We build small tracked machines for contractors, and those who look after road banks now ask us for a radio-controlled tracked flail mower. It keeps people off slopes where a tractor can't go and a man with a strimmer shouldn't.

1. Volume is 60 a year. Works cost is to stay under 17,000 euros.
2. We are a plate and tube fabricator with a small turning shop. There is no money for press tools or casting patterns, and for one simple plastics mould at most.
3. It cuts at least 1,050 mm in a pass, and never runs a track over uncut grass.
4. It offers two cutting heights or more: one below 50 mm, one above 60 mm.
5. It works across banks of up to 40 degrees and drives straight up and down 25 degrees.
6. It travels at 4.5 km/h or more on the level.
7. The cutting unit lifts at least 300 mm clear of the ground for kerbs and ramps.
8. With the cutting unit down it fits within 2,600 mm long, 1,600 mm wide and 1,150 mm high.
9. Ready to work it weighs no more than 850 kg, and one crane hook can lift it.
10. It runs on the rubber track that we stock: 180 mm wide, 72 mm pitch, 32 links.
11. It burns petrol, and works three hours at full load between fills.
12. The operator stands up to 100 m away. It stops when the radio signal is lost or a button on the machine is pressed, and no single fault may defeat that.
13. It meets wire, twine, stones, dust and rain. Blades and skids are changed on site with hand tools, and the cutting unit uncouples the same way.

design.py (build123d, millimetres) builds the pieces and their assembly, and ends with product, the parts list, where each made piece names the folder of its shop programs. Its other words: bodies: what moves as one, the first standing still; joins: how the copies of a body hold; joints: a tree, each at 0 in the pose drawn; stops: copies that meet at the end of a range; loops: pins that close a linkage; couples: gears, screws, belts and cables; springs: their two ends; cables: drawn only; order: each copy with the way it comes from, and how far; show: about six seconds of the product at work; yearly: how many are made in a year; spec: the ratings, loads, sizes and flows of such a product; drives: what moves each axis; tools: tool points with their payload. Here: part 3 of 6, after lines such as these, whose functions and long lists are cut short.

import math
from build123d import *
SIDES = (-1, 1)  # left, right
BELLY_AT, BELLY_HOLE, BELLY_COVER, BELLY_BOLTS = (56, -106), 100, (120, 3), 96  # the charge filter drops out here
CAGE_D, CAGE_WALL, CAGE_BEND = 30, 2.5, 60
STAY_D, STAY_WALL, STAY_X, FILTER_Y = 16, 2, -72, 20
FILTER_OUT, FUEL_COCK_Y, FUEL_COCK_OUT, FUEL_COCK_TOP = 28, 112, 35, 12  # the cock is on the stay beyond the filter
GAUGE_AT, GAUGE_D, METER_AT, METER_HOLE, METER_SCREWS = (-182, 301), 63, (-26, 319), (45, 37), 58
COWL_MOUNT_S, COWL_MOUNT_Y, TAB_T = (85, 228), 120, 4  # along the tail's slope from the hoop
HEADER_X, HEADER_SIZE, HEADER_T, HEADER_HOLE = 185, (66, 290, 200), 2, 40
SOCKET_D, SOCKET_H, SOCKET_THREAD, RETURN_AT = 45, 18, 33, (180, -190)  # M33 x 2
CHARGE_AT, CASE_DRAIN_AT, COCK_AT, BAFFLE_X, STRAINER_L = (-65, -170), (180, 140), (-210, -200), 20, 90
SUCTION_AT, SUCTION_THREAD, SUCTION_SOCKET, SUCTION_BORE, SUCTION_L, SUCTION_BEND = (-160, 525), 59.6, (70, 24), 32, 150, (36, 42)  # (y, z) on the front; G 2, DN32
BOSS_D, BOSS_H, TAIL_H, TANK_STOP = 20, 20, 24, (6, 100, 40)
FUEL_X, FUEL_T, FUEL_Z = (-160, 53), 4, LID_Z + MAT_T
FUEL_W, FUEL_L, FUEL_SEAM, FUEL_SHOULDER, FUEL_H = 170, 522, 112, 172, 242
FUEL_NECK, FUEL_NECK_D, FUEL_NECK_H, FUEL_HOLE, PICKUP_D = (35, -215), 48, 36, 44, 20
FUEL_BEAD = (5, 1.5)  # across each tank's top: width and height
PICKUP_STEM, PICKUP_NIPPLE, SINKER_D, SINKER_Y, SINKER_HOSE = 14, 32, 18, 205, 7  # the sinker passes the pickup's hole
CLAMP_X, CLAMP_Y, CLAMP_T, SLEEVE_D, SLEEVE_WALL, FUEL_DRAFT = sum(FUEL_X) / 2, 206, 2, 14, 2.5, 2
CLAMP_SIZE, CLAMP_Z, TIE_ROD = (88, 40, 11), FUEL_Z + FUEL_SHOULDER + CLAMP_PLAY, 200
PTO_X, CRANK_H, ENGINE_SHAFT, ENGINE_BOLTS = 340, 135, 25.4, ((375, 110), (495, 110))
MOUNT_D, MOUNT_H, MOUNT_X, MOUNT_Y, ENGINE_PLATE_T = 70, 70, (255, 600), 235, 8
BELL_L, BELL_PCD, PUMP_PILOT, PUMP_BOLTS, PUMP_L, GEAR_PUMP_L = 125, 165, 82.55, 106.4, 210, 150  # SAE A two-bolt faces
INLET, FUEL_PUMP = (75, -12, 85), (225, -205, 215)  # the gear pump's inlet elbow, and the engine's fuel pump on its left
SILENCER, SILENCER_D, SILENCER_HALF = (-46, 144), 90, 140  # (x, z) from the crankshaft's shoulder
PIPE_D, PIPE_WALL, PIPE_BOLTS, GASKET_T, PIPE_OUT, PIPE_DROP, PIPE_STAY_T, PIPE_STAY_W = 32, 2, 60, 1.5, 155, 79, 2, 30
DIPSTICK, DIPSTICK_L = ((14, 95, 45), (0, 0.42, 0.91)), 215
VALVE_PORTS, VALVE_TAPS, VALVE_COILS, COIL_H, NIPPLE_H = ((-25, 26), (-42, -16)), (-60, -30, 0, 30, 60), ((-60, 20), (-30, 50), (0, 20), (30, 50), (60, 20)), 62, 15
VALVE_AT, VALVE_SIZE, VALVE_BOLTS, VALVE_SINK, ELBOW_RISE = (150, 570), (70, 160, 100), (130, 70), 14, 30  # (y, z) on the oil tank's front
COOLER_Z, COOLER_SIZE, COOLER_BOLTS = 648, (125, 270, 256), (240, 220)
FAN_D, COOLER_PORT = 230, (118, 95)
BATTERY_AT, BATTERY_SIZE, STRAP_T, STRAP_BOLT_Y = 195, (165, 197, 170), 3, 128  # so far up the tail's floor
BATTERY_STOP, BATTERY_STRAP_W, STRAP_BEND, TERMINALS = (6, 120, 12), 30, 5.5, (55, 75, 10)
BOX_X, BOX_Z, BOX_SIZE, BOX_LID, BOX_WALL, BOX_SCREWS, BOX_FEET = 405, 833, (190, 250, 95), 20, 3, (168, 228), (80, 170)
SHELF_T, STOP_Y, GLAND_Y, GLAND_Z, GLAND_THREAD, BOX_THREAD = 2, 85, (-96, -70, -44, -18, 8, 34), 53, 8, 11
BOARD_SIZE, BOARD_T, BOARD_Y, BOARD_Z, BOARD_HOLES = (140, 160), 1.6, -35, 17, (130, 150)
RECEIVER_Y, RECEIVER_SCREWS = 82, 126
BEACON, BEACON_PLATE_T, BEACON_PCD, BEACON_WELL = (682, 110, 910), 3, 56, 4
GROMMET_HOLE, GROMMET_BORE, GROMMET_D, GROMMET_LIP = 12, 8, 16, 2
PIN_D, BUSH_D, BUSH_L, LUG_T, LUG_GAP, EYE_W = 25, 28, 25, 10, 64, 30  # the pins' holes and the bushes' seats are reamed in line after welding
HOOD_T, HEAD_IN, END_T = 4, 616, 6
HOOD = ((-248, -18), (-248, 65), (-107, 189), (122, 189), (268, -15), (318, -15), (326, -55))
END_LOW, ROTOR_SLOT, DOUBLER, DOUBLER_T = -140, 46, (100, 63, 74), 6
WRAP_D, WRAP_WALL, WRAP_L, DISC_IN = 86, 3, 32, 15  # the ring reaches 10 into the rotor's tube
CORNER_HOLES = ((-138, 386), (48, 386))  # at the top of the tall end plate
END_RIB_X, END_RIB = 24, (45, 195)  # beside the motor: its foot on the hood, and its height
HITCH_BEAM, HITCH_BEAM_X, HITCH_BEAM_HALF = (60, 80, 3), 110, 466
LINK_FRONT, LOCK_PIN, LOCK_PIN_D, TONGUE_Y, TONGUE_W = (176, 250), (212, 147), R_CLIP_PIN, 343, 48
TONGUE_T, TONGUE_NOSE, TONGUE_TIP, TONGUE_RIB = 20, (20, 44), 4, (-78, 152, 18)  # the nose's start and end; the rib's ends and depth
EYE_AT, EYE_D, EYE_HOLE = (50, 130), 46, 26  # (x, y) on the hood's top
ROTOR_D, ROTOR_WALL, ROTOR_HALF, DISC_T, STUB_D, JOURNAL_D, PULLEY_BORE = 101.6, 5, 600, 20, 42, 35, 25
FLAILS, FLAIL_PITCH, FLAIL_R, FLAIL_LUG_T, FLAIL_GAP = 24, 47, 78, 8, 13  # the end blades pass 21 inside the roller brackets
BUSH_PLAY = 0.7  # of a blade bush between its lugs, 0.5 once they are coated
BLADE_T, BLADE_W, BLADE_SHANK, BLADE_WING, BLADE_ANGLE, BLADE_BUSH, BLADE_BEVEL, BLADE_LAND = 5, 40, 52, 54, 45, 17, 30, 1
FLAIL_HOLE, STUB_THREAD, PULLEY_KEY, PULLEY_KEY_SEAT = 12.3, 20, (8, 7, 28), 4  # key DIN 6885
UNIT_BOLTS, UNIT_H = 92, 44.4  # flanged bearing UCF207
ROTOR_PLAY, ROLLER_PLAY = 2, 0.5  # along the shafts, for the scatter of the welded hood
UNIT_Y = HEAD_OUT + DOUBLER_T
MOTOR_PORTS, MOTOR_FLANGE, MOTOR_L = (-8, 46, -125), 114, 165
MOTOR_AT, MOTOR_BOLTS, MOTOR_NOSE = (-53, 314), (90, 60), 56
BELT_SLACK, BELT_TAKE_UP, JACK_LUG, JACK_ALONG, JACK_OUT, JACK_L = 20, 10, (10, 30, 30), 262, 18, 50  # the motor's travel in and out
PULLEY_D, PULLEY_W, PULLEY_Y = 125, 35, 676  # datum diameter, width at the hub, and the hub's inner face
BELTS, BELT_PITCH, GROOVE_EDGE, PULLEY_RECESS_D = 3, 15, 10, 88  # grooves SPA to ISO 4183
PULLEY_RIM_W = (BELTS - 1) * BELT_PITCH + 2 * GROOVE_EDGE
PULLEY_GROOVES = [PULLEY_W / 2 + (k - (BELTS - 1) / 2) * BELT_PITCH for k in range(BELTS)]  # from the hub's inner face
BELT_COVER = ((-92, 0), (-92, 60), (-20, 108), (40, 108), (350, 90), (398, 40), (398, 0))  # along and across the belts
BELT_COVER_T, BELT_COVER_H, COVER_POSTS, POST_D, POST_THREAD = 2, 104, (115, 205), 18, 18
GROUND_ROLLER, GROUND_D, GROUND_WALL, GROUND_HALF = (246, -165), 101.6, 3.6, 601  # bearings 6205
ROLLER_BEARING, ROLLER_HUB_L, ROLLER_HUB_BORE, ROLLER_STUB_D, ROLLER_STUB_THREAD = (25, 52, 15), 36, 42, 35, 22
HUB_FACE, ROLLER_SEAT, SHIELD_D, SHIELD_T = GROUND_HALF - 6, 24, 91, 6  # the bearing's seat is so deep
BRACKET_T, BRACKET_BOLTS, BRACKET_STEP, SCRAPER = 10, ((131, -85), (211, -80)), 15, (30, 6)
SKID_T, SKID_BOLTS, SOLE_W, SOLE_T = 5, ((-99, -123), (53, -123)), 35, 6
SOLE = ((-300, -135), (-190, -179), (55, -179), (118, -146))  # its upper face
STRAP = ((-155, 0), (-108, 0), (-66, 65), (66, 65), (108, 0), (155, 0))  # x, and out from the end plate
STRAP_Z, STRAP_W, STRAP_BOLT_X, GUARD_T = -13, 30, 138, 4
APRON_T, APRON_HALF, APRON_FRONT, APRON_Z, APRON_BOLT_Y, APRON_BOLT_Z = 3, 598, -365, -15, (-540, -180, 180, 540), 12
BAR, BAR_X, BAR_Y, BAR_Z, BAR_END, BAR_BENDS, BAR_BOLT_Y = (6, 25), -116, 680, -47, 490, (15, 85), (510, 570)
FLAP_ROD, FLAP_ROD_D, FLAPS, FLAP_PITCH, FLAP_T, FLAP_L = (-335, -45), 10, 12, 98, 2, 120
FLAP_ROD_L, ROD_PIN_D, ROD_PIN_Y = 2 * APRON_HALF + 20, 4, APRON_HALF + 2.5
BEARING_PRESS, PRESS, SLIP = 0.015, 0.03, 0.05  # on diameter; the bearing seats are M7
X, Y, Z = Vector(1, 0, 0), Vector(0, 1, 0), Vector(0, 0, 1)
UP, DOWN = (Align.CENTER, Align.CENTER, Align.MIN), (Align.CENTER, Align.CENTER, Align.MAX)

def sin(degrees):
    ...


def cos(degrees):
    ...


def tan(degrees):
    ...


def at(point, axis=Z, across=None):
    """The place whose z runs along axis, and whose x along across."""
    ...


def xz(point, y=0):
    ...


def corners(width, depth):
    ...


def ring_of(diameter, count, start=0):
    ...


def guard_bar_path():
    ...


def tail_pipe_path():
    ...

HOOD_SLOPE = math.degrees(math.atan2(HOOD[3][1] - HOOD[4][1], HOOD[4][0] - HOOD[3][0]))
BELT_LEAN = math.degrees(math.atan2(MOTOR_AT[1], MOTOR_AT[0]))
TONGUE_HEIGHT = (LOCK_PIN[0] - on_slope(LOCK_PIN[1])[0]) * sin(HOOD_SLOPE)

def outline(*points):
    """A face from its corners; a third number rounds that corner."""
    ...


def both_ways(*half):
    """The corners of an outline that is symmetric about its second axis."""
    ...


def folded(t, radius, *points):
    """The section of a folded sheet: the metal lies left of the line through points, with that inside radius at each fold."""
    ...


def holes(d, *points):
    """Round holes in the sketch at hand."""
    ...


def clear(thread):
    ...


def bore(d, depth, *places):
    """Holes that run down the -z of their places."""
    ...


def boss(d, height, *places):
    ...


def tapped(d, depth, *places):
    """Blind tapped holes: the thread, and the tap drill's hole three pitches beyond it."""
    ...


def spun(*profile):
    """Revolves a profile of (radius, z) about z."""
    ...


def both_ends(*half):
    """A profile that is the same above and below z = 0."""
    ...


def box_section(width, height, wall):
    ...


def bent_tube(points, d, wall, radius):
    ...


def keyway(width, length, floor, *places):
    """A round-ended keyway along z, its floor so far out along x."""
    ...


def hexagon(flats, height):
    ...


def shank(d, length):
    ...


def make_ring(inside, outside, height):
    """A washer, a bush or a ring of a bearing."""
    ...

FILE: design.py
def fuel_tank_form(wall=0):
    """The tank's outside as it leaves the mould, which parts at the seam; with wall, the room inside."""
    ledge, slant = FUEL_SHOULDER - wall, 0.65 * wall
    with BuildPart() as form:
        with BuildSketch(Plane.XY.offset(FUEL_SEAM), mode=Mode.PRIVATE) as widest:
            RectangleRounded(FUEL_W - 2 * wall, FUEL_L - 2 * wall, 24 - wall)
        extrude(widest.sketch, FUEL_SEAM - wall, dir=-Z, taper=FUEL_DRAFT)
        extrude(widest.sketch, FUEL_H - FUEL_SEAM + 1, taper=7.5)
        with BuildSketch(Plane.YZ):
            add(outline(*both_ways((FUEL_L, 0), (FUEL_L, ledge), (180 - slant, ledge, 10 + wall), (148 - slant, FUEL_H - wall, 14 - wall))))
        extrude(amount=FUEL_W, both=True, mode=Mode.INTERSECT)
        top = Shell([face for face in form.faces() if face.normal_at().Z > 0.3])
        fillet([edge for edge in top.edges() if abs(edge.center().X) > 20 or abs(edge.center().Y) > 200], 8 - wall)
        fillet(form.edges().group_by(Axis.Z)[0], 8 - wall)
        if not wall:
            with BuildSketch(Plane.XY.offset(FUEL_H)), Locations(*[(s * FUEL_W / 4.5, 0) for s in SIDES]):
                SlotOverall(FUEL_W / 4, FUEL_BEAD[0])
            extrude(amount=FUEL_BEAD[1], taper=20)
    return form.part


def make_fuel_tank():
    form, room = fuel_tank_form(), fuel_tank_form(FUEL_T)
    with BuildPart() as tank:
        add(form)
        add(room, mode=Mode.SUBTRACT)
        bore(FUEL_HOLE, 2 * FUEL_T, (*FUEL_NECK, FUEL_SHOULDER))
        bore(PICKUP_D, 2 * FUEL_T, (0, 0, FUEL_H))
    return tank.part


def make_filler_neck():
    inner, spigot = FUEL_HOLE / 2 - 3, FUEL_HOLE / 2 - 0.1
    with BuildPart() as neck:
        spun((inner, -FUEL_T), (spigot, -FUEL_T), (spigot, 0), (27, 0), (27, 3), (FUEL_NECK_D / 2, 4), (FUEL_NECK_D / 2, FUEL_NECK_H),
             (inner, FUEL_NECK_H))
    return neck.part


def make_fuel_cap():
    with BuildPart() as cap:
        spun((0, 4), (32, 4, 3), (32, -20), (FUEL_NECK_D / 2, -20), (FUEL_NECK_D / 2, 0), (0, 0))
        bore(4, 19, *[(*p, -1) for p in ring_of(66, 24)])
    return cap.part


def make_fuel_pickup():
    """The fuel comes up its nipple and leaves along x by a check valve that only the engine's pump can open; the vent leaves the other way by a roll-over valve."""
    stem, foot = PICKUP_STEM / 2 + 0.02, -PICKUP_NIPPLE
    with BuildPart() as pickup:
        spun((0, 20), (8, 20, 3), (8, 4), (12, 4), (12, 0), (stem, 0), (stem, -18), (3, -22), (3, foot), (0, foot))
        boss(8, 24, at((0, 0, 13), X))
        boss(6, 20, at((0, 0, 13), -X))
        bore(4, 15.5 - foot, (0, 0, 15.5))
        bore(3.8, 24, at((24, 0, 13), X))
    return pickup.part


def make_tank_grommet():
    """Its tapered barb is pushed through the tank's wall; the pickup's stem then spreads it tight."""
    hole, inside = PICKUP_D / 2, PICKUP_STEM / 2
    with BuildPart() as grommet:
        spun((inside, GROMMET_LIP, 0.4), (hole + 3, GROMMET_LIP, 0.8), (hole + 3, 0), (hole, 0), (hole, -FUEL_T), (hole + 0.7, -FUEL_T),
             (hole - 1, -FUEL_T - 6), (inside, -FUEL_T - 6))
    return grommet.part


def make_fuel_sinker():
    """On its limp hose it rolls to the low end of the tank, with the fuel. The hose comes along -y."""
    with BuildPart() as sinker:
        Sphere(SINKER_D / 2)
        bore(SINKER_HOSE, 7, at((0, -SINKER_D / 2, 0), -Y))
        bore(4, SINKER_D, at((0, -SINKER_D / 2, 0), -Y))
    return sinker.part


def make_tank_clamp():
    length, width, height = CLAMP_SIZE
    with BuildPart() as clamp:
        with BuildSketch(Plane.YZ):
            add(folded(CLAMP_T, CLAMP_T, *both_ways((-width / 2, height), (-width / 2, 0))))
        extrude(amount=length / 2, both=True)
        bore(clear(8), CLAMP_T, (0, 0, CLAMP_T))
    return clamp.part


def stay_clip(length):
    """Goes round the cage's stay, along y."""
    boss(STAY_D + 6, length, at((0, -length / 2, 0), Y))
    bore(STAY_D - 0.04, length, at((0, length / 2, 0), Y))
    with Locations((0, 0, -STAY_D / 2)):
        Box(STAY_D - 1.2, length, STAY_D, mode=Mode.SUBTRACT)


def make_fuel_filter():
    with BuildPart() as case:
        boss(38, 56, at((FILTER_OUT, -28, -6), Y))
        fillet(case.edges().filter_by(GeomType.CIRCLE), 7)
        boss(8, 92, at((FILTER_OUT, -46, -6), Y))
        stay_clip(16)
    return case.part


def make_fuel_cock():
    """The front tank's hose comes to its front tail and the rear tank's to its rear one; the outlet faces the filter."""
    with BuildPart() as cock:
        boss(24, FUEL_COCK_TOP + 28, (FUEL_COCK_OUT, 0, -28))
        boss(8, 52, at((FUEL_COCK_OUT - 26, 0, -20), X))
        boss(8, 26, at((FILTER_OUT, 0, -6), -Y))
        with Locations((FUEL_COCK_OUT / 2, 0, 3)):
            Box(FUEL_COCK_OUT - 10, 16, 10)
        stay_clip(30)
        bore(12 + SLIP, 24, (FUEL_COCK_OUT, 0, FUEL_COCK_TOP))
    return cock.part


def make_cock_lever():
    """It points to the tank that feeds the engine; across the machine, both are shut."""
    with BuildPart() as lever:
        spun((0, -24), (6, -24), (6, 1), (9, 1), (9, 10, 2), (0, 10))
        with BuildSketch(Plane.XY.offset(2)):
            SlotCenterPoint((-12, 0), (0, 0), 7)
        extrude(amount=7)
    return lever.part


def make_vent_filter():
    """Both tanks breathe through it, far from the exhaust. Its clip goes round the top rail, along y."""
    with BuildPart() as case:
        boss(36, 60, at((34, -30, 0), Y))
        fillet(case.edges().filter_by(GeomType.CIRCLE), 4)
        boss(6, 16, *[at((34 + s * 8, 30, 0), Y) for s in SIDES])
        boss(CAGE_D + 6, 16, at((0, -8, 0), Y))
        bore(CAGE_D - 0.04, 16, at((0, 8, 0), Y))
        with Locations((0, 0, -CAGE_D / 2)):
            Box(CAGE_D - 1.6, 16, CAGE_D, mode=Mode.SUBTRACT)
    return case.part


def make_filler_breather():
    with BuildPart() as cap:
        spun((0, 42), (27, 42, 6), (27, 14), (21, 10), (21, 0), (0, 0))
        shank(SOCKET_THREAD, 15)
        shank(5, HEADER_SIZE[2])  # the dipstick
    return cap.part


def make_return_filter():
    with BuildPart() as case:
        spun((0, 150), (38, 150, 10), (38, 44), (28, 40), (28, 0), (0, 0))
        shank(SOCKET_THREAD, 15)
        shank(28, 125)  # leads the oil in low down
        boss(28, 42, at((0, 0, 20), X))
        bore(24, 215, (0, 0, 90))
        bore(20, 42, at((42, 0, 20), X))
    return case.part


def make_suction_socket():
    with BuildPart() as sleeve:
        spun((SUCTION_THREAD / 2, 0), (SUCTION_SOCKET[0] / 2, 0), (SUCTION_SOCKET[0] / 2, SUCTION_SOCKET[1], 1), (SUCTION_THREAD / 2, SUCTION_SOCKET[1]))
    return sleeve.part


def make_suction_strainer():
    """Feeds the gear pump; its swivel tail points along x."""
    rise, reach = SUCTION_BEND
    with BuildPart() as strainer:
        hexagon(65, 12)
        shank(SUCTION_THREAD, 20)
        shank(56, SUCTION_L)
        spun((0, 0), (23, 0), (23, rise + 23, 18), (0, rise + 23))
        boss(SUCTION_BORE + 6, reach, at((0, 0, rise), X))
        bore(50, SUCTION_L - 4, (0, 0, -4))
        bore(SUCTION_BORE + 2, rise + 21, (0, 0, rise + 17))
        bore(SUCTION_BORE, reach, at((reach, 0, rise), X))
    return strainer.part


def make_charge_strainer():
    with BuildPart() as strainer:
        hexagon(41, 8)
        shank(SOCKET_THREAD, 16)
        shank(29, STRAINER_L)
        boss(28, TAIL_H + 2, Pos())
        boss(20, 30, at((0, 0, TAIL_H - 7), X))
        bore(22, STRAINER_L + TAIL_H, (0, 0, TAIL_H))
        bore(15, 30, at((30, 0, TAIL_H - 7), X))
    return strainer.part


def make_drain_cock():
    """Its tail points along x, over the tub's front edge, and is capped."""
    with BuildPart() as cock:
        hexagon(41, 8)
        shank(SOCKET_THREAD, 16)
        spun((0, 0), (15, 0), (15, 44, 4), (0, 44))
        boss(18, 42, at((0, 0, 28), X))
        boss(24, 12, at((32, 0, 28), X))
        boss(10, 50, Pos())
        with Locations((0, 0, 50)):
            Box(10, 44, 5, align=UP)  # the handle, shut
    return cock.part


def make_drain_union():
    """Takes the track pump's case drain."""
    with BuildPart() as union:
        hexagon(41, 8)
        shank(SOCKET_THREAD, 16)
        boss(16, TAIL_H, Pos())
        bore(8, 16 + TAIL_H, (0, 0, TAIL_H))
    return union.part


# ======== Power unit

def make_engine_plate():
    front, rear = MOUNT_X
    with BuildPart() as plate:
        with BuildSketch():
            add(outline(*both_ends((front - 35, MOUNT_Y + 35, 30), (front + 35, MOUNT_Y + 35, 30), (front + 100, 165, 40), (rear - 150, 165, 40),
                                   (rear - 50, MOUNT_Y + 35, 30),
                                   (rear + 35, MOUNT_Y + 35, 30), (rear + 35, MOUNT_Y - 35, 30), (rear - 76, 125, 20))))
            add(outline(*both_ends((front + 45, 65, 25), (rear - 135, 65, 25))), mode=Mode.SUBTRACT)
            holes(clear(10), *[(x, s * MOUNT_Y) for x in MOUNT_X for s in SIDES], *[(x, s * y) for x, y in ENGINE_BOLTS for s in SIDES])
        extrude(amount=ENGINE_PLATE_T)
    return plate.part

def make_engine():
    """Crankcase and cylinders of the V-twin; the origin is on the crankshaft, at the face that takes the bell housing."""
    with BuildPart() as engine:
        with BuildSketch(Plane.YZ):
            add(outline(*both_ways((135, -CRANK_H), (135, 25 - CRANK_H, 8), (105, 30 - CRANK_H, 8), (115, 40, 50), (55, 125, 30))))
        extrude(amount=190)
        for s in SIDES:
            bank = at((95 + s * 12, 0, 0), (0, s * sin(45), cos(45)))
            with BuildSketch(Plane(bank).offset(100)):
                RectangleRounded(105, 100, 25)
            extrude(amount=150)
            with BuildSketch(*[Plane(bank).offset(135 + 13 * k) for k in range(8)]):
                RectangleRounded(140, 132, 22)  # cooling fins
            extrude(amount=4)
            with BuildSketch(Plane(bank).offset(245)):
                RectangleRounded(125, 100, 20)  # rocker cover
            extrude(amount=45, taper=8)
        boss(72, 140, at((50, -138, -30), X))  # starter
        boss(76, 80, at((75, 105, -35), Y))  # oil filter
        boss(24, DIPSTICK_L, at(*DIPSTICK))
        boss(40, 130, (120, 0, 120))  # carburettor
        bore(ENGINE_SHAFT + 10 + SLIP, 60, at((0, 0, 0), -X))
        bore(10, 22, *[at((0, *p), -X) for p in ring_of(BELL_PCD, 4, 45)],
             *[at((x - PTO_X, s * y, -CRANK_H), -Z) for x, y in ENGINE_BOLTS for s in SIDES])
    return engine.part


def make_engine_cowling():
    """Blower housing, fan grille and air cleaner."""
    with BuildPart() as cowling:
        with BuildSketch(Plane.YZ.offset(190)):
            add(outline(*both_ways((85, -168, 90), (172, -60, 110), (208, 170, 40), (130, 270, 30))))
        extrude(amount=125)
        chamfer(cowling.edges().group_by(Axis.X)[-1], 16)
        with Locations(at((315, 0, 0), X)):
            Cone(135, 115, 40, align=UP)
        with BuildSketch(Plane.YZ.offset(355)):
            for r in (104, 84, 64, 44):
                Circle(r)
                Circle(r - 11, mode=Mode.SUBTRACT)
            with PolarLocations(0, 4, angular_range=180):
                Rectangle(220, 7, mode=Mode.SUBTRACT)
        extrude(amount=-12, mode=Mode.SUBTRACT)
        with BuildSketch(Plane.XY.offset(250)):
            with Locations((225, 0)):
                RectangleRounded(260, 250, 50)
        extrude(amount=135, taper=6)
        fillet(cowling.edges().group_by(Axis.Z)[-1], 25)
        boss(50, 45, at(FUEL_PUMP, Y) * Pos(0, 0, -8))  # the fuel pump and its inlet
        boss(8, 40, Pos(FUEL_PUMP))
    return cowling.part


def make_engine_oil_cap():
    with BuildPart() as cap:
        spun((0, 0), (14, 0), (14, 22), (32, 22), (32, 36, 4), (0, 36))
    return cap.part


def make_silencer():
    x, z = SILENCER
    with BuildPart() as silencer:
        boss(SILENCER_D, 2 * SILENCER_HALF - 20, at((x, 10 - SILENCER_HALF, z), Y))
        fillet(silencer.edges().filter_by(GeomType.CIRCLE), 8)
        with BuildSketch(Plane.XZ), Locations(SILENCER):  # the heat shield, toward the tanks and over the top
            Circle(SILENCER_D / 2 + 8)
            Circle(SILENCER_D / 2 + 7, mode=Mode.SUBTRACT)
            with Locations((0, 30)):
                Rectangle(SILENCER_D, SILENCER_D, align=(Align.MIN, Align.MAX), mode=Mode.SUBTRACT)
            with Locations((0, -40)):
                Rectangle(SILENCER_D, SILENCER_D, align=(Align.MAX, Align.MAX), mode=Mode.SUBTRACT)
        extrude(amount=SILENCER_HALF + 12, both=True)
        boss(12, SILENCER_D / 2 + 7.5, *[at((x, s * 100, z), -X) for s in SIDES])
        with BuildSketch(Plane.XZ.offset(-SILENCER_HALF)):
            with Locations(SILENCER):
                SlotOverall(PIPE_BOLTS + 24, 44, rotation=90)
        extrude(amount=20)
        for s in SIDES:
            boss(28, 25 + s * 12 - x, at((x, s * 100, z), X))  # the headers
        bore(8, 16, *[at((x, SILENCER_HALF, z + s * PIPE_BOLTS / 2), Y) for s in SIDES])
        bore(PIPE_D - 3, 40, at((x, SILENCER_HALF, z), Y))
    return silencer.part


def make_tail_pipe():
    with BuildPart() as pipe:
        bent_tube(tail_pipe_path(), PIPE_D, PIPE_WALL, 2 * PIPE_D)
    return pipe.part


def make_pipe_flange(thickness=6):
    with BuildPart() as plate:
        with BuildSketch(Plane.XZ):
            SlotOverall(PIPE_BOLTS + 28, 48, rotation=90)
            holes(PIPE_D + 0.3, (0, 0))
            holes(clear(8), *[(0, s * PIPE_BOLTS / 2) for s in SIDES])
        extrude(amount=-thickness)
    return plate.part


def make_pipe_stay():
    """From under the right rear mount's bolt up to the tail pipe."""
    knee = Vector(20, 0)
    pipe = Vector(SILENCER_HALF + GASKET_T + PIPE_OUT - MOUNT_Y, CRANK_H + SILENCER[1] - PIPE_DROP)
    with BuildPart() as stay:
        with BuildSketch(Plane.YZ):
            add(folded(PIPE_STAY_T, PIPE_STAY_T, (-16, 0), tuple(knee)[:2], tuple(pipe - (pipe - knee).normalized() * PIPE_D / 2)[:2]))
        extrude(amount=PIPE_STAY_W / 2, both=True)
        bore(clear(10), PIPE_STAY_T, (0, 0, PIPE_STAY_T))
    return stay.part


def make_crankshaft():
    """z points forward from here to the pumps."""
    with BuildPart() as shaft:
        spun((0, -60), (ENGINE_SHAFT / 2 + 5, -60), (ENGINE_SHAFT / 2 + 5, 18), (ENGINE_SHAFT / 2, 18), (ENGINE_SHAFT / 2, 62), (0, 62))
        keyway(6.35, 36, ENGINE_SHAFT / 2 - 3.2, Pos(0, 0, 40))
    return shaft.part


def make_coupling():
    with BuildPart() as coupling:
        spun((ENGINE_SHAFT / 2, 18), (32, 18), (32, 60), (29, 60), (29, 76), (32, 76), (32, 114), (9.525, 114), (9.525, 64), (ENGINE_SHAFT / 2, 64))
        for width, top, start, length in ((6.35, ENGINE_SHAFT / 2 + 3.3, 18, 46), (4.76, 12, 76, 38)):
            with Locations((0, 0, start)):
                Box(top, width, length, align=(Align.MIN, Align.CENTER, Align.MIN), mode=Mode.SUBTRACT)
    return coupling.part


def make_bell_housing():
    with BuildPart() as bell:
        spun((55, 0), (95, 0), (95, 12), (66, 12, 4), (66, BELL_L), (PUMP_PILOT / 2 + 0.02, BELL_L), (PUMP_PILOT / 2 + 0.02, BELL_L - 20),
             (55, BELL_L - 26))
        bore(clear(10), 12, *[(*p, 12) for p in ring_of(BELL_PCD, 4, 45)])
        bore(10, 20, *[(*p, BELL_L) for p in ring_of(PUMP_BOLTS, 2)])
    return bell.part


def sae_flange():
    """SAE A two-bolt flange on z = 0, with its pilot below."""
    with BuildSketch() as face:
        SlotOverall(PUMP_BOLTS + 26, 30)
        Circle(46)
        holes(clear(10), *ring_of(PUMP_BOLTS, 2))
    extrude(face.sketch, 12)
    boss(PUMP_PILOT, 6, (0, 0, -6))


def make_track_pump():
    """Two swash-plate pumps and a charge pump in one case; x runs across the machine and y up."""
    with BuildPart() as pump:
        sae_flange()
        boss(84, 50, Pos())
        with BuildSketch(Plane.XY.offset(48)):
            RectangleRounded(86, 135, 16)
        extrude(amount=PUMP_L - 48)
        with BuildSketch(Plane.XY.offset(PUMP_L)):
            SlotOverall(PUMP_BOLTS + 26, 40)
        extrude(amount=-22)
        for z in (80, 150):
            boss(32, 150, at((-75, 52, z), X))  # the control coils, one for each way
            boss(28, 110, at((-55, -35, z - 12), X), at((-55, -35, z + 18), X))  # the ports of each track's closed loop
        boss(24, 55, *[at((0, 8, 115), s * X) for s in SIDES])  # the charge pump's inlet on the left, the case drain on the right
        boss(14, 55, at((0, 8, 168), -X))  # charge pressure
        head = at((-BELLY_AT[1], -67.5, PTO_X - BELL_L - BELLY_AT[0]), Y)  # the filter's head stands out to the left, over the belly's hole
        with BuildSketch(Plane(head)):
            SlotCenterPoint((-35, 0), (0, 0), 80)
        extrude(amount=16)
        boss(76, 90, head * Rot(180, 0, 0))  # the charge pump's spin-on filter
        bore(25 + SLIP, 46, at((0, 0, -6), -Z))
        bore(PUMP_PILOT + 0.04, 7, (0, 0, PUMP_L))
        bore(10, 20, *[(*p, PUMP_L) for p in ring_of(PUMP_BOLTS, 2)])
    return pump.part


def make_pump_shaft():
    with BuildPart() as shaft:
        spun((0, 40), (12.5, 40), (12.5, -11), (9.525, -11), (9.525, -47), (0, -47))
        keyway(4.76, 28, 7.1, Pos(0, 0, -29))
    return shaft.part


def make_gear_pump():
    with BuildPart() as pump:
        sae_flange()
        with BuildSketch(Plane.XY.offset(12)):
            with Locations((0, -12)):
                RectangleRounded(80, 104, 22)
        extrude(amount=GEAR_PUMP_L - 12)
        boss(30, 20, *[at((-30, INLET[1], z), -X) for z in (70, 122)])  # the two outlets
        boss(56, 12, at((40, *INLET[1:]), X))  # the inlet's flange, elbow and hose tail
        boss(44, INLET[0] - 18, at((40, *INLET[1:]), X))
        fillet(pump.edges().group_by(Axis.X)[-1], 16)
        boss(SUCTION_BORE + 6, 55, Pos(INLET))
    return pump.part


def make_valve_block():
    """z points forward from the tank's bosses, x runs across the machine and y up."""
    depth, width, height = VALVE_SIZE
    with BuildPart() as block:
        Box(width, height, depth, align=UP)
        chamfer(block.edges(), 1.5)
        boss(34, COIL_H, *[at((x, height / 2, z), Y) for x, z in VALVE_COILS])  # rotor, raise, lower, brake release, weight relief
        boss(26, NIPPLE_H, *[at((x, -height / 2, depth / 2), -Y) for x in VALVE_TAPS])  # return, two pumps, and the ram's two ports
        boss(14, NIPPLE_H, *[at((width / 2, y, depth / 2), X) for y in (-30, -5, 20)])  # the two brakes and the gauge
        boss(14, NIPPLE_H, at((-width / 2, -30, depth / 2), -X))  # charge pressure for the brake valve
        boss(12, NIPPLE_H, at((-width / 2, 25, depth / 2), -X))  # the oil's temperature sensor
        bore(clear(8), depth, *[(*p, depth) for p in corners(*VALVE_BOLTS)])
        bore(15, VALVE_SINK, *[(*p, depth) for p in corners(*VALVE_BOLTS)])
        bore(22, 14, *[(*p, depth) for p in VALVE_PORTS])  # rotor ports, M22 x 1.5
    return block.part


def make_oil_cooler():
    depth, width, height = COOLER_SIZE
    with BuildPart() as cooler:
        Box(width, height, depth, align=UP)
        bore(FAN_D - 4, 45, at((0, 0, 0), -Z))
        boss(80, 40, (0, 0, 5))  # the fan's motor and blades
        with Locations((0, 0, 22)), PolarLocations(72, 7), Locations(Rot(25, 0, 0)):
            Box(74, 44, 2)
        with Locations((0, 0, depth)), GridLocations(0, 10, 1, 23):
            Box(width - 50, 6, 16, mode=Mode.SUBTRACT)  # air ways
        boss(28, 18, *[at((s * COOLER_PORT[0], -height / 2, COOLER_PORT[1]), -Y) for s in SIDES])
        bore(6, 14, *[at((*p, 0), -Z) for p in corners(*COOLER_BOLTS)])
    return cooler.part


def make_battery():
    depth, width, height = BATTERY_SIZE
    with BuildPart() as battery:
        Box(depth, width, height, align=UP)
        fillet(battery.edges().filter_by(Axis.Z), 8)
        fillet(battery.edges().group_by(Axis.Z)[-1], 4)
        boss(16, TERMINALS[2], *[(TERMINALS[0], s * TERMINALS[1], height) for s in SIDES])
    return battery.part


def make_battery_stop():
    with BuildPart() as stop:
        Box(*BATTERY_STOP, align=UP)
    return stop.part


def battery_strap_path():
    half, low = BATTERY_SIZE[1] / 2 + 0.3 + STRAP_T / 2, STRAP_T / 2
    return [Vector(0, y, z) for y, z in both_ways((-STRAP_BOLT_Y - 16, low), (-half, low), (-half, BATTERY_SIZE[2] + low))]


def make_battery_strap():
    path = battery_strap_path()
    with BuildPart() as strap:
        with BuildLine() as line:
            FilletPolyline(*path, radius=STRAP_BEND)
        with BuildSketch(Plane(path[0], Z, Y)):
            Rectangle(STRAP_T, BATTERY_STRAP_W)
        sweep(path=line.wire())
        bore(clear(8), STRAP_T, *[(0, s * STRAP_BOLT_Y, STRAP_T) for s in SIDES])
    return strap.part


# ======== Controls

def make_control_box():
    depth, width, height = BOX_SIZE
    rim = height - BOX_LID
    with BuildPart() as box:
        with BuildSketch():
            RectangleRounded(depth, width, 10)
        extrude(amount=rim)
        with BuildSketch(Plane.XY.offset(BOX_WALL)):
            RectangleRounded(depth - 2 * BOX_WALL, width - 2 * BOX_WALL, 7)
            holes(18, *corners(*BOX_SCREWS))
        extrude(amount=rim, mode=Mode.SUBTRACT)
        boss(7, BOARD_Z, *[(x, y + BOARD_Y) for x, y in corners(*BOARD_HOLES)])
        boss(10, BOARD_Z, *[(s * RECEIVER_SCREWS / 2, RECEIVER_Y) for s in SIDES])
        boss(12, BOX_THREAD + 2, *corners(*BOX_FEET))
        with Locations(*[at((depth / 2, y, GLAND_Z), -X) for y in GLAND_Y]):
            Cylinder(12, GLAND_THREAD, align=UP)
        bore(3, 8, *[(x, y + BOARD_Y, BOARD_Z) for x, y in corners(*BOARD_HOLES)])
        bore(4, BOX_THREAD, *[(s * RECEIVER_SCREWS / 2, RECEIVER_Y, BOARD_Z) for s in SIDES])
        bore(4, 14, *[(*p, rim) for p in corners(*BOX_SCREWS)])
        bore(5, BOX_THREAD, *[at((*p, 0), -Z) for p in corners(*BOX_FEET)])
        bore(16, GLAND_THREAD, *[at((depth / 2, y, GLAND_Z), X) for y in GLAND_Y])
    return box.part


def make_control_box_lid():
    depth, width, _ = BOX_SIZE
    with BuildPart() as lid:
        with BuildSketch():
            RectangleRounded(depth, width, 10)
        extrude(amount=BOX_LID)
        fillet(lid.edges().group_by(Axis.Z)[-1], 4)
        with BuildSketch():
            RectangleRounded(depth - 2 * BOX_WALL, width - 2 * BOX_WALL, 7)
            holes(18, *corners(*BOX_SCREWS))
        extrude(amount=BOX_LID - BOX_WALL, mode=Mode.SUBTRACT)
        bore(clear(4), BOX_LID, *[(*p, BOX_LID) for p in corners(*BOX_SCREWS)])
        bore(9.5, 4, *[(*p, BOX_LID) for p in corners(*BOX_SCREWS)])
        bore(22.3, BOX_WALL, (0, STOP_Y, BOX_LID))
    return lid.part


def make_cable_gland(twin=False):
    with BuildPart() as gland:
        hexagon(20, 4)
        spun((0, 4), (9, 4), (9, 18), (7, 22), (0, 22))
        shank(16, GLAND_THREAD)
        with Locations(*[(0, s * 2.5) for s in SIDES] if twin else [(0, 0)]):
            Cylinder(2.3 if twin else 5, 60, mode=Mode.SUBTRACT)
    return gland.part


def make_grommet():
    lip, r = GROMMET_LIP, GROMMET_HOLE / 2
    with BuildPart() as grommet:
        spun((GROMMET_BORE / 2, lip, 0.4), (GROMMET_D / 2, lip, 0.8), (GROMMET_D / 2, 0, 0.8), (r, 0), (r, -BEACON_PLATE_T),
             (GROMMET_D / 2, -BEACON_PLATE_T, 0.8), (GROMMET_D / 2, -BEACON_PLATE_T - lip, 0.8), (GROMMET_BORE / 2, -BEACON_PLATE_T - lip, 0.4))
    return grommet.part


def make_driver_board():
    with BuildPart() as board:
        with BuildSketch():
            Rectangle(*BOARD_SIZE)
            holes(3.2, *corners(*BOARD_HOLES))
        extrude(amount=BOARD_T)
    return board.part


def make_receiver():
    with BuildPart() as receiver:
        with BuildSketch():
            RectangleRounded(RECEIVER_SCREWS + 14, 30, 6)
            holes(clear(4), *[(s * RECEIVER_SCREWS / 2, 0) for s in SIDES])
        extrude(amount=3)
        Box(108, 62, 22, align=UP)
    return receiver.part


def make_stop_button():
    with BuildPart() as button:
        spun((0, 40), (20, 40, 8), (20, 21, 1.5), (9, 21), (9, 12), (14.75, 12), (14.75, 1), (11, 1), (11, -14), (0, -14))
        with Locations((0, 0, -14)):
            Box(12, 14, 30, align=DOWN)  # two normally closed contacts
    return button.part


def make_panel_nut(thread, outside, height):
    with BuildPart() as nut:
        boss(outside, height, Pos())
        bore(thread, height, (0, 0, height))
        bore(3, height, *[(*p, height) for p in ring_of(outside, 12)])
    return nut.part


def make_beacon_base():
    with BuildPart() as base:
        spun((0, 0), (42, 0), (42, 8, 2), (35, 30), (0, 30))
        bore(5, 15, *[at((*p, 0), -Z) for p in ring_of(BEACON_PCD, 3, 90)])
        bore(GROMMET_D + 0.2, BEACON_WELL, at((0, 0, 0), -Z))
    return base.part


def make_beacon_lens():
    with BuildPart() as lens:
        spun((0, 30), (33, 30), *[(33 - k / 3 - k % 2, 34 + 3 * k) for k in range(9)], (29, 78, 16), (0, 78))
    return lens.part


def make_gauge():
    with BuildPart() as gauge:
        spun((0, 1), (28.5, 1), (28.5, 6), (34, 6, 2), (34, 0), (GAUGE_D / 2, 0), (GAUGE_D / 2, -24), (6.5, -24), (6.5, -36), (0, -36))  # the stem is G 1/4
        with Locations(Pos(0, 0, 1.5) * Rot(0, 0, 45)):
            Box(40, 2, 1.5, align=UP)  # the pointer
        boss(6, 2, (0, 0, 1))
    return gauge.part


def make_gauge_dial():
    with BuildPart() as dial:
        with BuildSketch(Plane.XY.offset(1)):
            Circle(28.5)
            holes(6, (0, 0))
            with PolarLocations(24, 11, -45, 297):
                Rectangle(5, 1, mode=Mode.SUBTRACT)
        extrude(amount=0.4)
    return dial.part


def make_hour_meter():
    with BuildPart() as meter:
        Box(*METER_HOLE, 28, align=DOWN)
        with BuildSketch():
            RectangleRounded(METER_HOLE[0] + 5, METER_HOLE[1] + 8, 3)
            SlotOverall(66, 10)
            holes(clear(3), *[(s * METER_SCREWS / 2, 0) for s in SIDES])
        extrude(amount=3)
        with Locations((0, 4, 3)):
            Box(32, 12, 2, mode=Mode.SUBTRACT)
    return meter.part


def make_isolator():
    with BuildPart() as switch:
        spun((0, 24), (14, 24), (14, 14), (26, 12, 3), (26, 0), (11, 0), (11, -30), (0, -30))
        with Locations((0, 0, 24)):
            Box(50, 10, 16, align=UP)
    return switch.part


# ======== Flail head

def make_hood():
    with BuildPart() as hood:
        with BuildSketch(Plane.XZ):
            add(folded(HOOD_T, HOOD_T, *HOOD[::-1]))
        extrude(amount=HEAD_IN, both=True)
        bore(clear(8), HOOD_T, *[at((HOOD[0][0], y, APRON_BOLT_Z), -X) for y in APRON_BOLT_Y])
        with Locations(*[tongue_place(s) * Pos(0, 0, -TONGUE_HEIGHT) for s in SIDES]):
            Box(TONGUE_W + 0.5, TONGUE_T + 0.5, 4 * HOOD_T, mode=Mode.SUBTRACT)
    return hood.part


def bracket_holes():
    """The roller bracket turns about its front bolt; the rear one has a second hole, for a higher cut."""
    pivot, bolt = map(Vector, BRACKET_BOLTS)
    return [*BRACKET_BOLTS, tuple(pivot + (bolt - pivot).rotate(Axis.Z, BRACKET_STEP))[:2]]


def motor_place():
    """x runs along the belts, away from the rotor, and z out to the right."""
    return at(xz(MOTOR_AT, HEAD_IN), Y, xz(MOTOR_AT))


def along_belts(along, across=0):
    return (along * cos(BELT_LEAN) - across * sin(BELT_LEAN), along * sin(BELT_LEAN) + across * cos(BELT_LEAN))


def end_plate(top, drive):
    with BuildPart() as plate:
        with BuildSketch(Plane.XZ):
            add(outline((HOOD[0][0], END_LOW, 15), (150, END_LOW, 40), (HOOD[6][0], HOOD[6][1] - 8, 6), HOOD[5] + (6,), HOOD[4] + (3,), *top,
                        HOOD[1] + (6,)))
            with Locations((0, END_LOW)):
                SlotOverall(ROTOR_SLOT - 2 * END_LOW, ROTOR_SLOT, rotation=90, mode=Mode.SUBTRACT)  # the rotor goes in from below
            holes(WRAP_D + 2, (0, 0))
            holes(clear(12), *corners(UNIT_BOLTS, UNIT_BOLTS), *BRACKET_BOLTS)
            holes(clear(10), *SKID_BOLTS)
            if drive:
                with Locations(Pos(MOTOR_AT) * Rot(0, 0, BELT_LEAN) * Pos((BELT_TAKE_UP - BELT_SLACK) / 2, 0)):  # the motor slides in these slots
                    SlotCenterToCenter(BELT_SLACK + BELT_TAKE_UP, MOTOR_NOSE + 1, mode=Mode.SUBTRACT)
                    with Locations(*corners(*MOTOR_BOLTS[::-1])):
                        SlotCenterToCenter(BELT_SLACK + BELT_TAKE_UP, clear(10), mode=Mode.SUBTRACT)
                holes(clear(8), *[along_belts(along) for along in COVER_POSTS], *CORNER_HOLES)
            else:
                holes(clear(10), *[(s * STRAP_BOLT_X, STRAP_Z) for s in SIDES])
        extrude(amount=END_T / 2, both=True)
    return plate.part


def make_left_end_plate():
    return end_plate([HOOD[3] + (6,), HOOD[2] + (6,)], drive=False)


def make_right_end_plate():
    return end_plate([(HOOD[3][0] + 8, HOOD[3][1]), (68, 290, 20), (68, 408, 20), (-158, 408, 6), (-152, 150)], drive=True)


def make_end_rib():
    foot, height = END_RIB
    with BuildPart() as rib:
        with BuildSketch(Plane.YZ):
            add(outline((0, 6), (0, height), (-8, height, 3), (-foot, 8, 3), (-foot, 0), (-6, 0)))
        extrude(amount=END_T / 2, both=True)
    return rib.part


def make_bearing_plate():
    tip, flat, half = DOUBLER
    with BuildPart() as plate:
        with BuildSketch():
            add(outline(*both_ways((flat, -half, 5), (tip, 0, 5), (flat, half, 5))))
            holes(STUB_D + 8, (0, 0))
            holes(clear(12), *corners(UNIT_BOLTS, UNIT_BOLTS))
        extrude(amount=DOUBLER_T)
    return plate.part


def make_wrap_ring():
    """Stands from the bearing plate into the rotor's tube, so that nothing winds round the stub."""
    return make_ring(WRAP_D - 2 * WRAP_WALL, WRAP_D, WRAP_L)


def make_slot_filler():
    """Shuts the end plate's slot flush, and comes off with the bearing plate."""
    with BuildPart() as filler:
        with BuildSketch(Plane.XZ):
            add(outline(*both_ways((ROTOR_SLOT / 2 - 0.5, END_LOW, 2), (ROTOR_SLOT / 2 - 0.5, 0))))
            holes(WRAP_D, (0, 0))
        extrude(amount=END_T / 2, both=True)
    return filler.part


def make_jack_lug():
    """Its screw pushes the motor's nose out to tighten the belts."""
    thickness, width, height = JACK_LUG
    with BuildPart() as lug:
        with BuildSketch(Plane.YZ):
            add(outline(*both_ways((width / 2, 0), (width / 2, height, 8))))
            holes(10, (0, JACK_OUT))
        extrude(amount=thickness / 2, both=True)
    return lug.part


def make_jack_nut():
    with BuildPart() as nut:
        hexagon(16, 5)
        bore(10, 5, (0, 0, 5))
    return nut.part


def make_hitch_beam():
    with BuildPart() as beam:
        with BuildSketch(Plane.XZ):
            add(box_section(*HITCH_BEAM))
        extrude(amount=HITCH_BEAM_HALF, both=True)
    return beam.part


def make_cheek():
    front, rear, top = HITCH_BEAM_X - HITCH_BEAM[0] / 2, HITCH_BEAM_X + HITCH_BEAM[0] / 2, HOOD[3][1] + HITCH_BEAM[1]
    with BuildPart() as cheek:
        with BuildSketch(Plane.XZ):
            add(outline((front, HOOD[3][1]), HOOD[3], HOOD[4] + (6,), (300, HOOD[4][1]), (298, 45, 15), (rear, top, 6), (front, top, 6)))
        extrude(amount=END_T / 2, both=True)
    return cheek.part


def tongue_place(s):
    """At the lock pin; z points away from the hood's slope."""
    return at(xz(LOCK_PIN, s * TONGUE_Y), (sin(HOOD_SLOPE), 0, cos(HOOD_SLOPE)))


def tongue_blank():
    """The tongue stands through the hood from a rib that spans the slope inside it."""
    (root, tip), (front, rear, depth), half = TONGUE_NOSE, TONGUE_RIB, TONGUE_W / 2
    back = -TONGUE_HEIGHT - HOOD_T
    with BuildPart() as blank:
        with BuildSketch():
            add(outline((front, back), (front, back - 6, 2), (front + 40, back - depth, 30), (rear - 80, back - depth, 30), (rear, back - 6, 2),
                        (rear, back), *both_ways((half, back), (half, root, 10), (half - 14, tip, 4))))
            holes(LOCK_PIN_D + 0.8, (0, 0))
        extrude(amount=TONGUE_T / 2, both=True)
    return blank.part


def make_tongue():
    """Its wedge nose leads the hitch plate on from 9 aside."""
    (root, tip), blank = TONGUE_NOSE, tongue_blank()
    with BuildPart() as tongue:
        add(blank)
        with BuildSketch(Plane.YZ):
            for s in SIDES:
                add(outline((root, s * TONGUE_T / 2), (tip, s * TONGUE_TIP / 2), (tip, s * TONGUE_T / 2)))
        extrude(amount=TONGUE_W, both=True, mode=Mode.SUBTRACT)
    return tongue.part


def make_lifting_eye():
    with BuildPart() as lug:
        with BuildSketch(Plane.XZ):
            with Locations((0, EYE_D / 2 + 2)):
                Circle(EYE_D / 2)
                Circle(EYE_HOLE / 2, mode=Mode.SUBTRACT)
            add(outline(*both_ways((18, 0), (14, 10))))
        extrude(amount=LUG_T / 2, both=True)
    return lug.part


def make_guard_bar():
    path = guard_bar_path()
    with BuildPart() as bar:
        with BuildLine() as line:
            Polyline(*path)
            for corner, radius in zip(path[1:3], BAR_BENDS):
                fillet(line.vertices().sort_by_distance(corner)[0], radius)
        with BuildSketch(Plane(path[0], X, Y)):
            Rectangle(*BAR)
        sweep(path=line.wire())
        bore(clear(8), BAR[0], *[at((APRON_FRONT, y, 0), X) for y in BAR_BOLT_Y])
    return bar.part


def make_apron():
    rear = HOOD[0][0]
    with BuildPart() as apron:
        with BuildSketch(Plane.XZ):
            add(folded(APRON_T, APRON_T, (rear - APRON_T, APRON_BOLT_Z + 15), (rear - APRON_T, APRON_Z), (APRON_FRONT, APRON_Z),
                       (APRON_FRONT, BAR_Z - 16)))
        extrude(amount=APRON_HALF, both=True)
        bore(clear(8), APRON_T, *[at((rear, y, APRON_BOLT_Z), X) for y in APRON_BOLT_Y],
             *[at((APRON_FRONT, s * y, BAR_Z), -X) for y in BAR_BOLT_Y for s in SIDES])
    return apron.part


def make_rod_tab():
    top = APRON_Z - APRON_T - FLAP_ROD[1]
    with BuildPart() as tab:
        with BuildSketch(Plane.XZ):
            add(outline(*both_ways((18, top), (18, -17, 8))))
            holes(FLAP_ROD_D + 0.5, (0, 0))
        extrude(amount=TAB_T / 2, both=True)
    return tab.part


def make_flap_rod():
    with BuildPart() as rod:
        Cylinder(FLAP_ROD_D / 2, FLAP_ROD_L)
        chamfer(rod.edges().filter_by(GeomType.CIRCLE), 0.5)
        bore(ROD_PIN_D, 2 * FLAP_ROD_D, *[at((FLAP_ROD_D, 0, s * ROD_PIN_Y), X) for s in SIDES])
    return rod.part


def make_flap():
    r = FLAP_ROD_D / 2 + 0.5
    with BuildPart() as flap:
        with BuildSketch(Plane.XZ):
            Circle(r + FLAP_T)
            Circle(r, mode=Mode.SUBTRACT)
            Rectangle(2 * r, 2 * r, align=(Align.MAX, Align.MAX), mode=Mode.SUBTRACT)
            with Locations((-r, 0)):
                Rectangle(FLAP_T, FLAP_L, align=(Align.MAX, Align.MAX))
        extrude(amount=FLAP_PITCH / 2 - 0.5, both=True)
    return flap.part


def make_skid_plate():
    with BuildPart() as plate:
        with BuildSketch(Plane.XZ):
            add(outline((SOLE[0][0] + 10, -108, 6), (SOLE[3][0] - 4, -108, 6), (SOLE[3][0] - 4, END_LOW - 60), (SOLE[0][0] + 10, END_LOW - 60)))
            add(outline((SOLE[0][0], 0), *skid_edge(), (SOLE[3][0], 0)), mode=Mode.INTERSECT)
            holes(clear(10), *SKID_BOLTS)
        extrude(amount=SKID_T / 2, both=True)
    return plate.part


def skid_edge():
    """The sole's upper face."""
    return [SOLE[0], SOLE[1] + (12,), SOLE[2] + (12,), SOLE[3]]


def make_skid_sole():
    with BuildPart() as sole:
        with BuildSketch(Plane.XZ):
            add(folded(SOLE_T, 12, *SOLE[::-1]))
        extrude(amount=SOLE_W / 2, both=True)
    return sole.part


def make_bearing_guard():
    with BuildPart() as strap:
        with BuildSketch():
            add(folded(GUARD_T, GUARD_T + 1, *STRAP))
        extrude(amount=STRAP_W / 2, both=True)
        bore(clear(10), GUARD_T, *[at((s * STRAP_BOLT_X, 0, 0), -Y) for s in SIDES])
    return strap.part


def make_rotor_tube():
    with BuildPart() as tube:
        with BuildSketch():
            Circle(ROTOR_D / 2)
            Circle(ROTOR_D / 2 - ROTOR_WALL, mode=Mode.SUBTRACT)
        extrude(amount=ROTOR_HALF, both=True)
    return tube.part


def make_rotor_disc():
    with BuildPart() as disc:
        with BuildSketch():
            Circle(ROTOR_D / 2 - ROTOR_WALL - 0.15)
            holes(STUB_D + 0.3, (0, 0))
        extrude(amount=-DISC_T)
    return disc.part


def stub_profile(play=0):
    """From the inner end to the journal; z counts from the bearing unit's back. play: between the shoulder and the bearing."""
    inner = ROTOR_HALF - DISC_IN - DISC_T - 10 - UNIT_Y
    return [(0, inner), (STUB_D / 2, inner), (STUB_D / 2, 1.5 - play), (JOURNAL_D / 2 - 0.005, 1.5 - play)]


def make_idle_stub():
    r = JOURNAL_D / 2 - 0.005
    with BuildPart() as stub:
        spun(*stub_profile(ROTOR_PLAY), (r, UNIT_H + 1), (r - 1, UNIT_H + 2), (0, UNIT_H + 2))
    return stub.part


def make_drive_stub():
    r, seat, shoulder = JOURNAL_D / 2 - 0.005, PULLEY_BORE / 2 - 0.005, PULLEY_Y - UNIT_Y
    end = shoulder + PULLEY_W - 1
    with BuildPart() as stub:
        spun(*stub_profile(), (r, shoulder - 1), (r - 1, shoulder), (seat, shoulder), (seat, end - 1), (seat - 1, end), (0, end))
        keyway(*PULLEY_KEY[::2], PULLEY_BORE / 2 - PULLEY_KEY_SEAT, Pos(0, 0, shoulder + PULLEY_W / 2))
        tapped(10, STUB_THREAD, (0, 0, end))
    return stub.part


def make_flail_lug():
    with BuildPart() as lug:
        with BuildSketch():
            add(outline((30, -26), (FLAIL_R + 18, -15, 15), (FLAIL_R + 18, 15, 15), (30, 26)))
            holes(ROTOR_D, (0, 0))
            holes(FLAIL_HOLE, (FLAIL_R, 0))
        extrude(amount=FLAIL_LUG_T / 2, both=True)
    return lug.part


def make_blade_bush():
    half = (FLAIL_GAP - BUSH_PLAY) / 2
    with BuildPart() as bush:
        spun(*both_ends((FLAIL_HOLE / 2, half), (BLADE_BUSH / 2 - 0.4, half), (BLADE_BUSH / 2, half - 0.4)))
    return bush.part


def blade_eye():
    """The hole of a blade, on the face that lies against its twin; x points to the bend, z into the metal."""
    return at((-BLADE_SHANK * cos(BLADE_ANGLE), 0, BLADE_SHANK * sin(BLADE_ANGLE)), (sin(BLADE_ANGLE), 0, cos(BLADE_ANGLE)))


def make_blade():
    """The wing lies on z = 0 along x; both of its edges are ground, so a blunt blade can be turned round."""
    reach, rise = BLADE_SHANK + BLADE_W / 2, (BLADE_T - BLADE_LAND) / tan(BLADE_BEVEL)
    with BuildPart() as blade:
        with BuildSketch(Plane.XZ):
            add(folded(BLADE_T, 13, (-reach * cos(BLADE_ANGLE), reach * sin(BLADE_ANGLE)), (0, 0), (BLADE_WING, 0)))
        extrude(amount=BLADE_W / 2, both=True)
        with BuildSketch(Plane(blade_eye())):
            Rectangle(BLADE_W, BLADE_W + 2, align=(Align.MAX, Align.CENTER))
            RectangleRounded(BLADE_W, BLADE_W, 16, mode=Mode.SUBTRACT)
            Circle((BLADE_BUSH + 0.5) / 2)
        extrude(amount=BLADE_T, mode=Mode.SUBTRACT)
        with BuildSketch(Plane.YZ):
            for s in SIDES:
                add(outline((s * (BLADE_W / 2 - rise), 0), (s * BLADE_W / 2, 0), (s * BLADE_W / 2, BLADE_T - BLADE_LAND)))
        extrude(amount=2 * BLADE_WING, both=True, mode=Mode.SUBTRACT)
    return blade.part


def make_bearing_unit():
    with BuildPart() as housing:
        with BuildSketch():
            RectangleRounded(117, 117, 12.5)
        extrude(amount=16)
        fillet(housing.edges().group_by(Axis.Z)[-1], 1.5)
        spun((0, 16), (44.5, 16), (42, 27), (35, 27), (35, 32), (0, 32))
        boss(7, 54, at((0, 0, 22), Y))  # grease nipple
        bore(46.2, 32, (0, 0, 32))
        bore(14, 16, *[(*p, 16) for p in corners(UNIT_BOLTS, UNIT_BOLTS)])
    return housing.part


def make_bearing_insert():
    with BuildPart() as ring:
        spun((JOURNAL_D / 2, 1.5), (23.05, 1.5), (23.05, UNIT_H), (JOURNAL_D / 2, UNIT_H))
        bore(8, 8, *[place * Pos(0, 0, 1) for place in grub_places()])
    return ring.part


def grub_places():
    return [Rot(0, 0, turn) * at((JOURNAL_D / 2 + 6, 0, UNIT_H - 7), X) for turn in (0, 120)]


def make_bearing_cap():
    with BuildPart() as cap:
        spun((0, 56), (33, 56, 10), (37, 33), (37, 27), (34.98, 27), (34.98, 32.5), (31, 54, 8), (0, 54))
    return cap.part


def motor_port(s):
    x, y, z = MOTOR_PORTS
    return at((x, s * y, z), s * Y, -Z)

def make_rotor_motor():
    x, y, _ = MOTOR_PORTS
    with BuildPart() as motor:
        with BuildSketch():
            RectangleRounded(MOTOR_FLANGE, MOTOR_FLANGE, 12)
        extrude(amount=-16)
        spun((0, -16), (42, -16), (38, -22, 4), (38, -58), (0, -58))  # the outrigger bearing
        boss(MOTOR_NOSE, 52, Pos())
        with BuildSketch(Plane.XY.offset(-58)), Locations((x, 0)):  # the gear motor's flange, case and end cover
            RectangleRounded(112, 88, 8)
        extrude(amount=-18)
        with BuildSketch(Plane.XY.offset(-76)), Locations((x, 0)):
            RectangleRounded(100, 80, 30)
            RectangleRounded(106, 10, 3)
        extrude(amount=94 - MOTOR_L)
        with BuildSketch(Plane.XY.offset(18 - MOTOR_L)), Locations((x, 0)):
            RectangleRounded(106, 84, 26)
        extrude(amount=-18)
        fillet(motor.edges().group_by(Axis.Z)[0], 5)
        with BuildSketch(Plane.XY.offset(-MOTOR_L)), Locations((x, 0)), GridLocations(64, 48, 2, 2):
            RegularPolygon(8, 6, major_radius=False)  # its through bolts
        extrude(amount=-6)
        boss(34, 2 * y, motor_port(-1) * Rot(180, 0, 0))
        bore(22, 14, *[motor_port(s) for s in SIDES])
        bore(32 + SLIP, 60, (0, 0, 52))
        bore(10, 16, *corners(*MOTOR_BOLTS[::-1]))
    return motor.part


def make_rotor_motor_shaft():
    shoulder = PULLEY_Y - HEAD_IN
    end = shoulder + PULLEY_W - 1
    with BuildPart() as shaft:
        spun((0, -8), (16, -8), (16, shoulder), (PULLEY_BORE / 2, shoulder), (PULLEY_BORE / 2, end), (0, end))
        keyway(*PULLEY_KEY[::2], PULLEY_BORE / 2 - PULLEY_KEY_SEAT, Pos(0, 0, shoulder + PULLEY_W / 2))
        bore(10, 22, (0, 0, end))
    return shaft.part


def belt_section(z, depth):
    """Section SPA: 12.7 wide at the top, which lies 2.8 outside the pitch line."""
    top, low = PULLEY_D / 2 + 2.8, 6.35 - depth * tan(19)
    return [(top, z - 6.35), (top - depth, z - low), (top - depth, z + low), (top, z + 6.35)]


def make_pulley():
    """The rim stands out over both faces of the hub; the washer and the bolt's head lie in its recess."""
    top, recess = PULLEY_D / 2 + 2.8, PULLEY_RECESS_D / 2
    inner, outer = [(PULLEY_W + s * PULLEY_RIM_W) / 2 for s in SIDES]
    with BuildPart() as pulley:
        spun((PULLEY_BORE / 2, 0), (recess, 0, 3), (recess, inner), (top, inner), *[p for z in PULLEY_GROOVES for p in belt_section(z, 13.8)],
             (top, outer), (recess, outer), (recess, PULLEY_W, 3), (PULLEY_BORE / 2, PULLEY_W))
        Box(PULLEY_BORE / 2 + 3.3, 8, PULLEY_W, align=(Align.MIN, Align.CENTER, Align.MIN), mode=Mode.SUBTRACT)
    return pulley.part


def make_belt():
    span = math.hypot(*MOTOR_AT)
    with BuildPart() as belt:
        with BuildSketch(mode=Mode.PRIVATE) as loop:
            SlotCenterPoint((span / 2, 0), (0, 0), PULLEY_D)
        with BuildSketch(Plane.YZ):
            add(outline(*belt_section(0, 10)))
        sweep(path=loop.face().outer_wire())
    return belt.part


def make_belt_cover_rim():
    """One half of the rim; two are welded to the face."""
    with BuildPart() as rim:
        with BuildSketch():
            add(folded(BELT_COVER_T, BELT_COVER_T, *BELT_COVER[::-1]))
        extrude(amount=BELT_COVER_H / 2, both=True)
    return rim.part


def make_belt_cover_face():
    with BuildPart() as face:
        with BuildSketch():
            add(outline(*both_ends(*[p + (2 * BELT_COVER_T,) for p in BELT_COVER[1:-1]])))
            holes(clear(8), *[(along, 0) for along in COVER_POSTS])
        extrude(amount=BELT_COVER_T)
    return face.part


def make_cover_post():
    half = BELT_COVER_H / 2
    with BuildPart() as post:
        spun(*both_ends((0, half), (POST_D / 2 - 0.5, half), (POST_D / 2, half - 0.5)))
        tapped(8, POST_THREAD, (0, 0, half), at((0, 0, -half), -Z))
    return post.part


def make_roller_tube():
    with BuildPart() as tube:
        with BuildSketch():
            Circle(GROUND_D / 2)
            Circle(GROUND_D / 2 - GROUND_WALL, mode=Mode.SUBTRACT)
        extrude(amount=GROUND_HALF, both=True)
    return tube.part


def make_roller_hub():
    r, seat, floor, inner = GROUND_D / 2 - GROUND_WALL - 0.1, (ROLLER_BEARING[1] - BEARING_PRESS) / 2, -ROLLER_SEAT, ROLLER_HUB_BORE / 2
    with BuildPart() as hub:
        spun((inner, -ROLLER_HUB_L), (r - 1, -ROLLER_HUB_L), (r, 1 - ROLLER_HUB_L), (r, -6), (r - 3, -6), (r - 3, -1), (r - 4, 0), (seat + 0.5, 0),
             (seat, -0.5), (seat, floor), (inner, floor))
    return hub.part
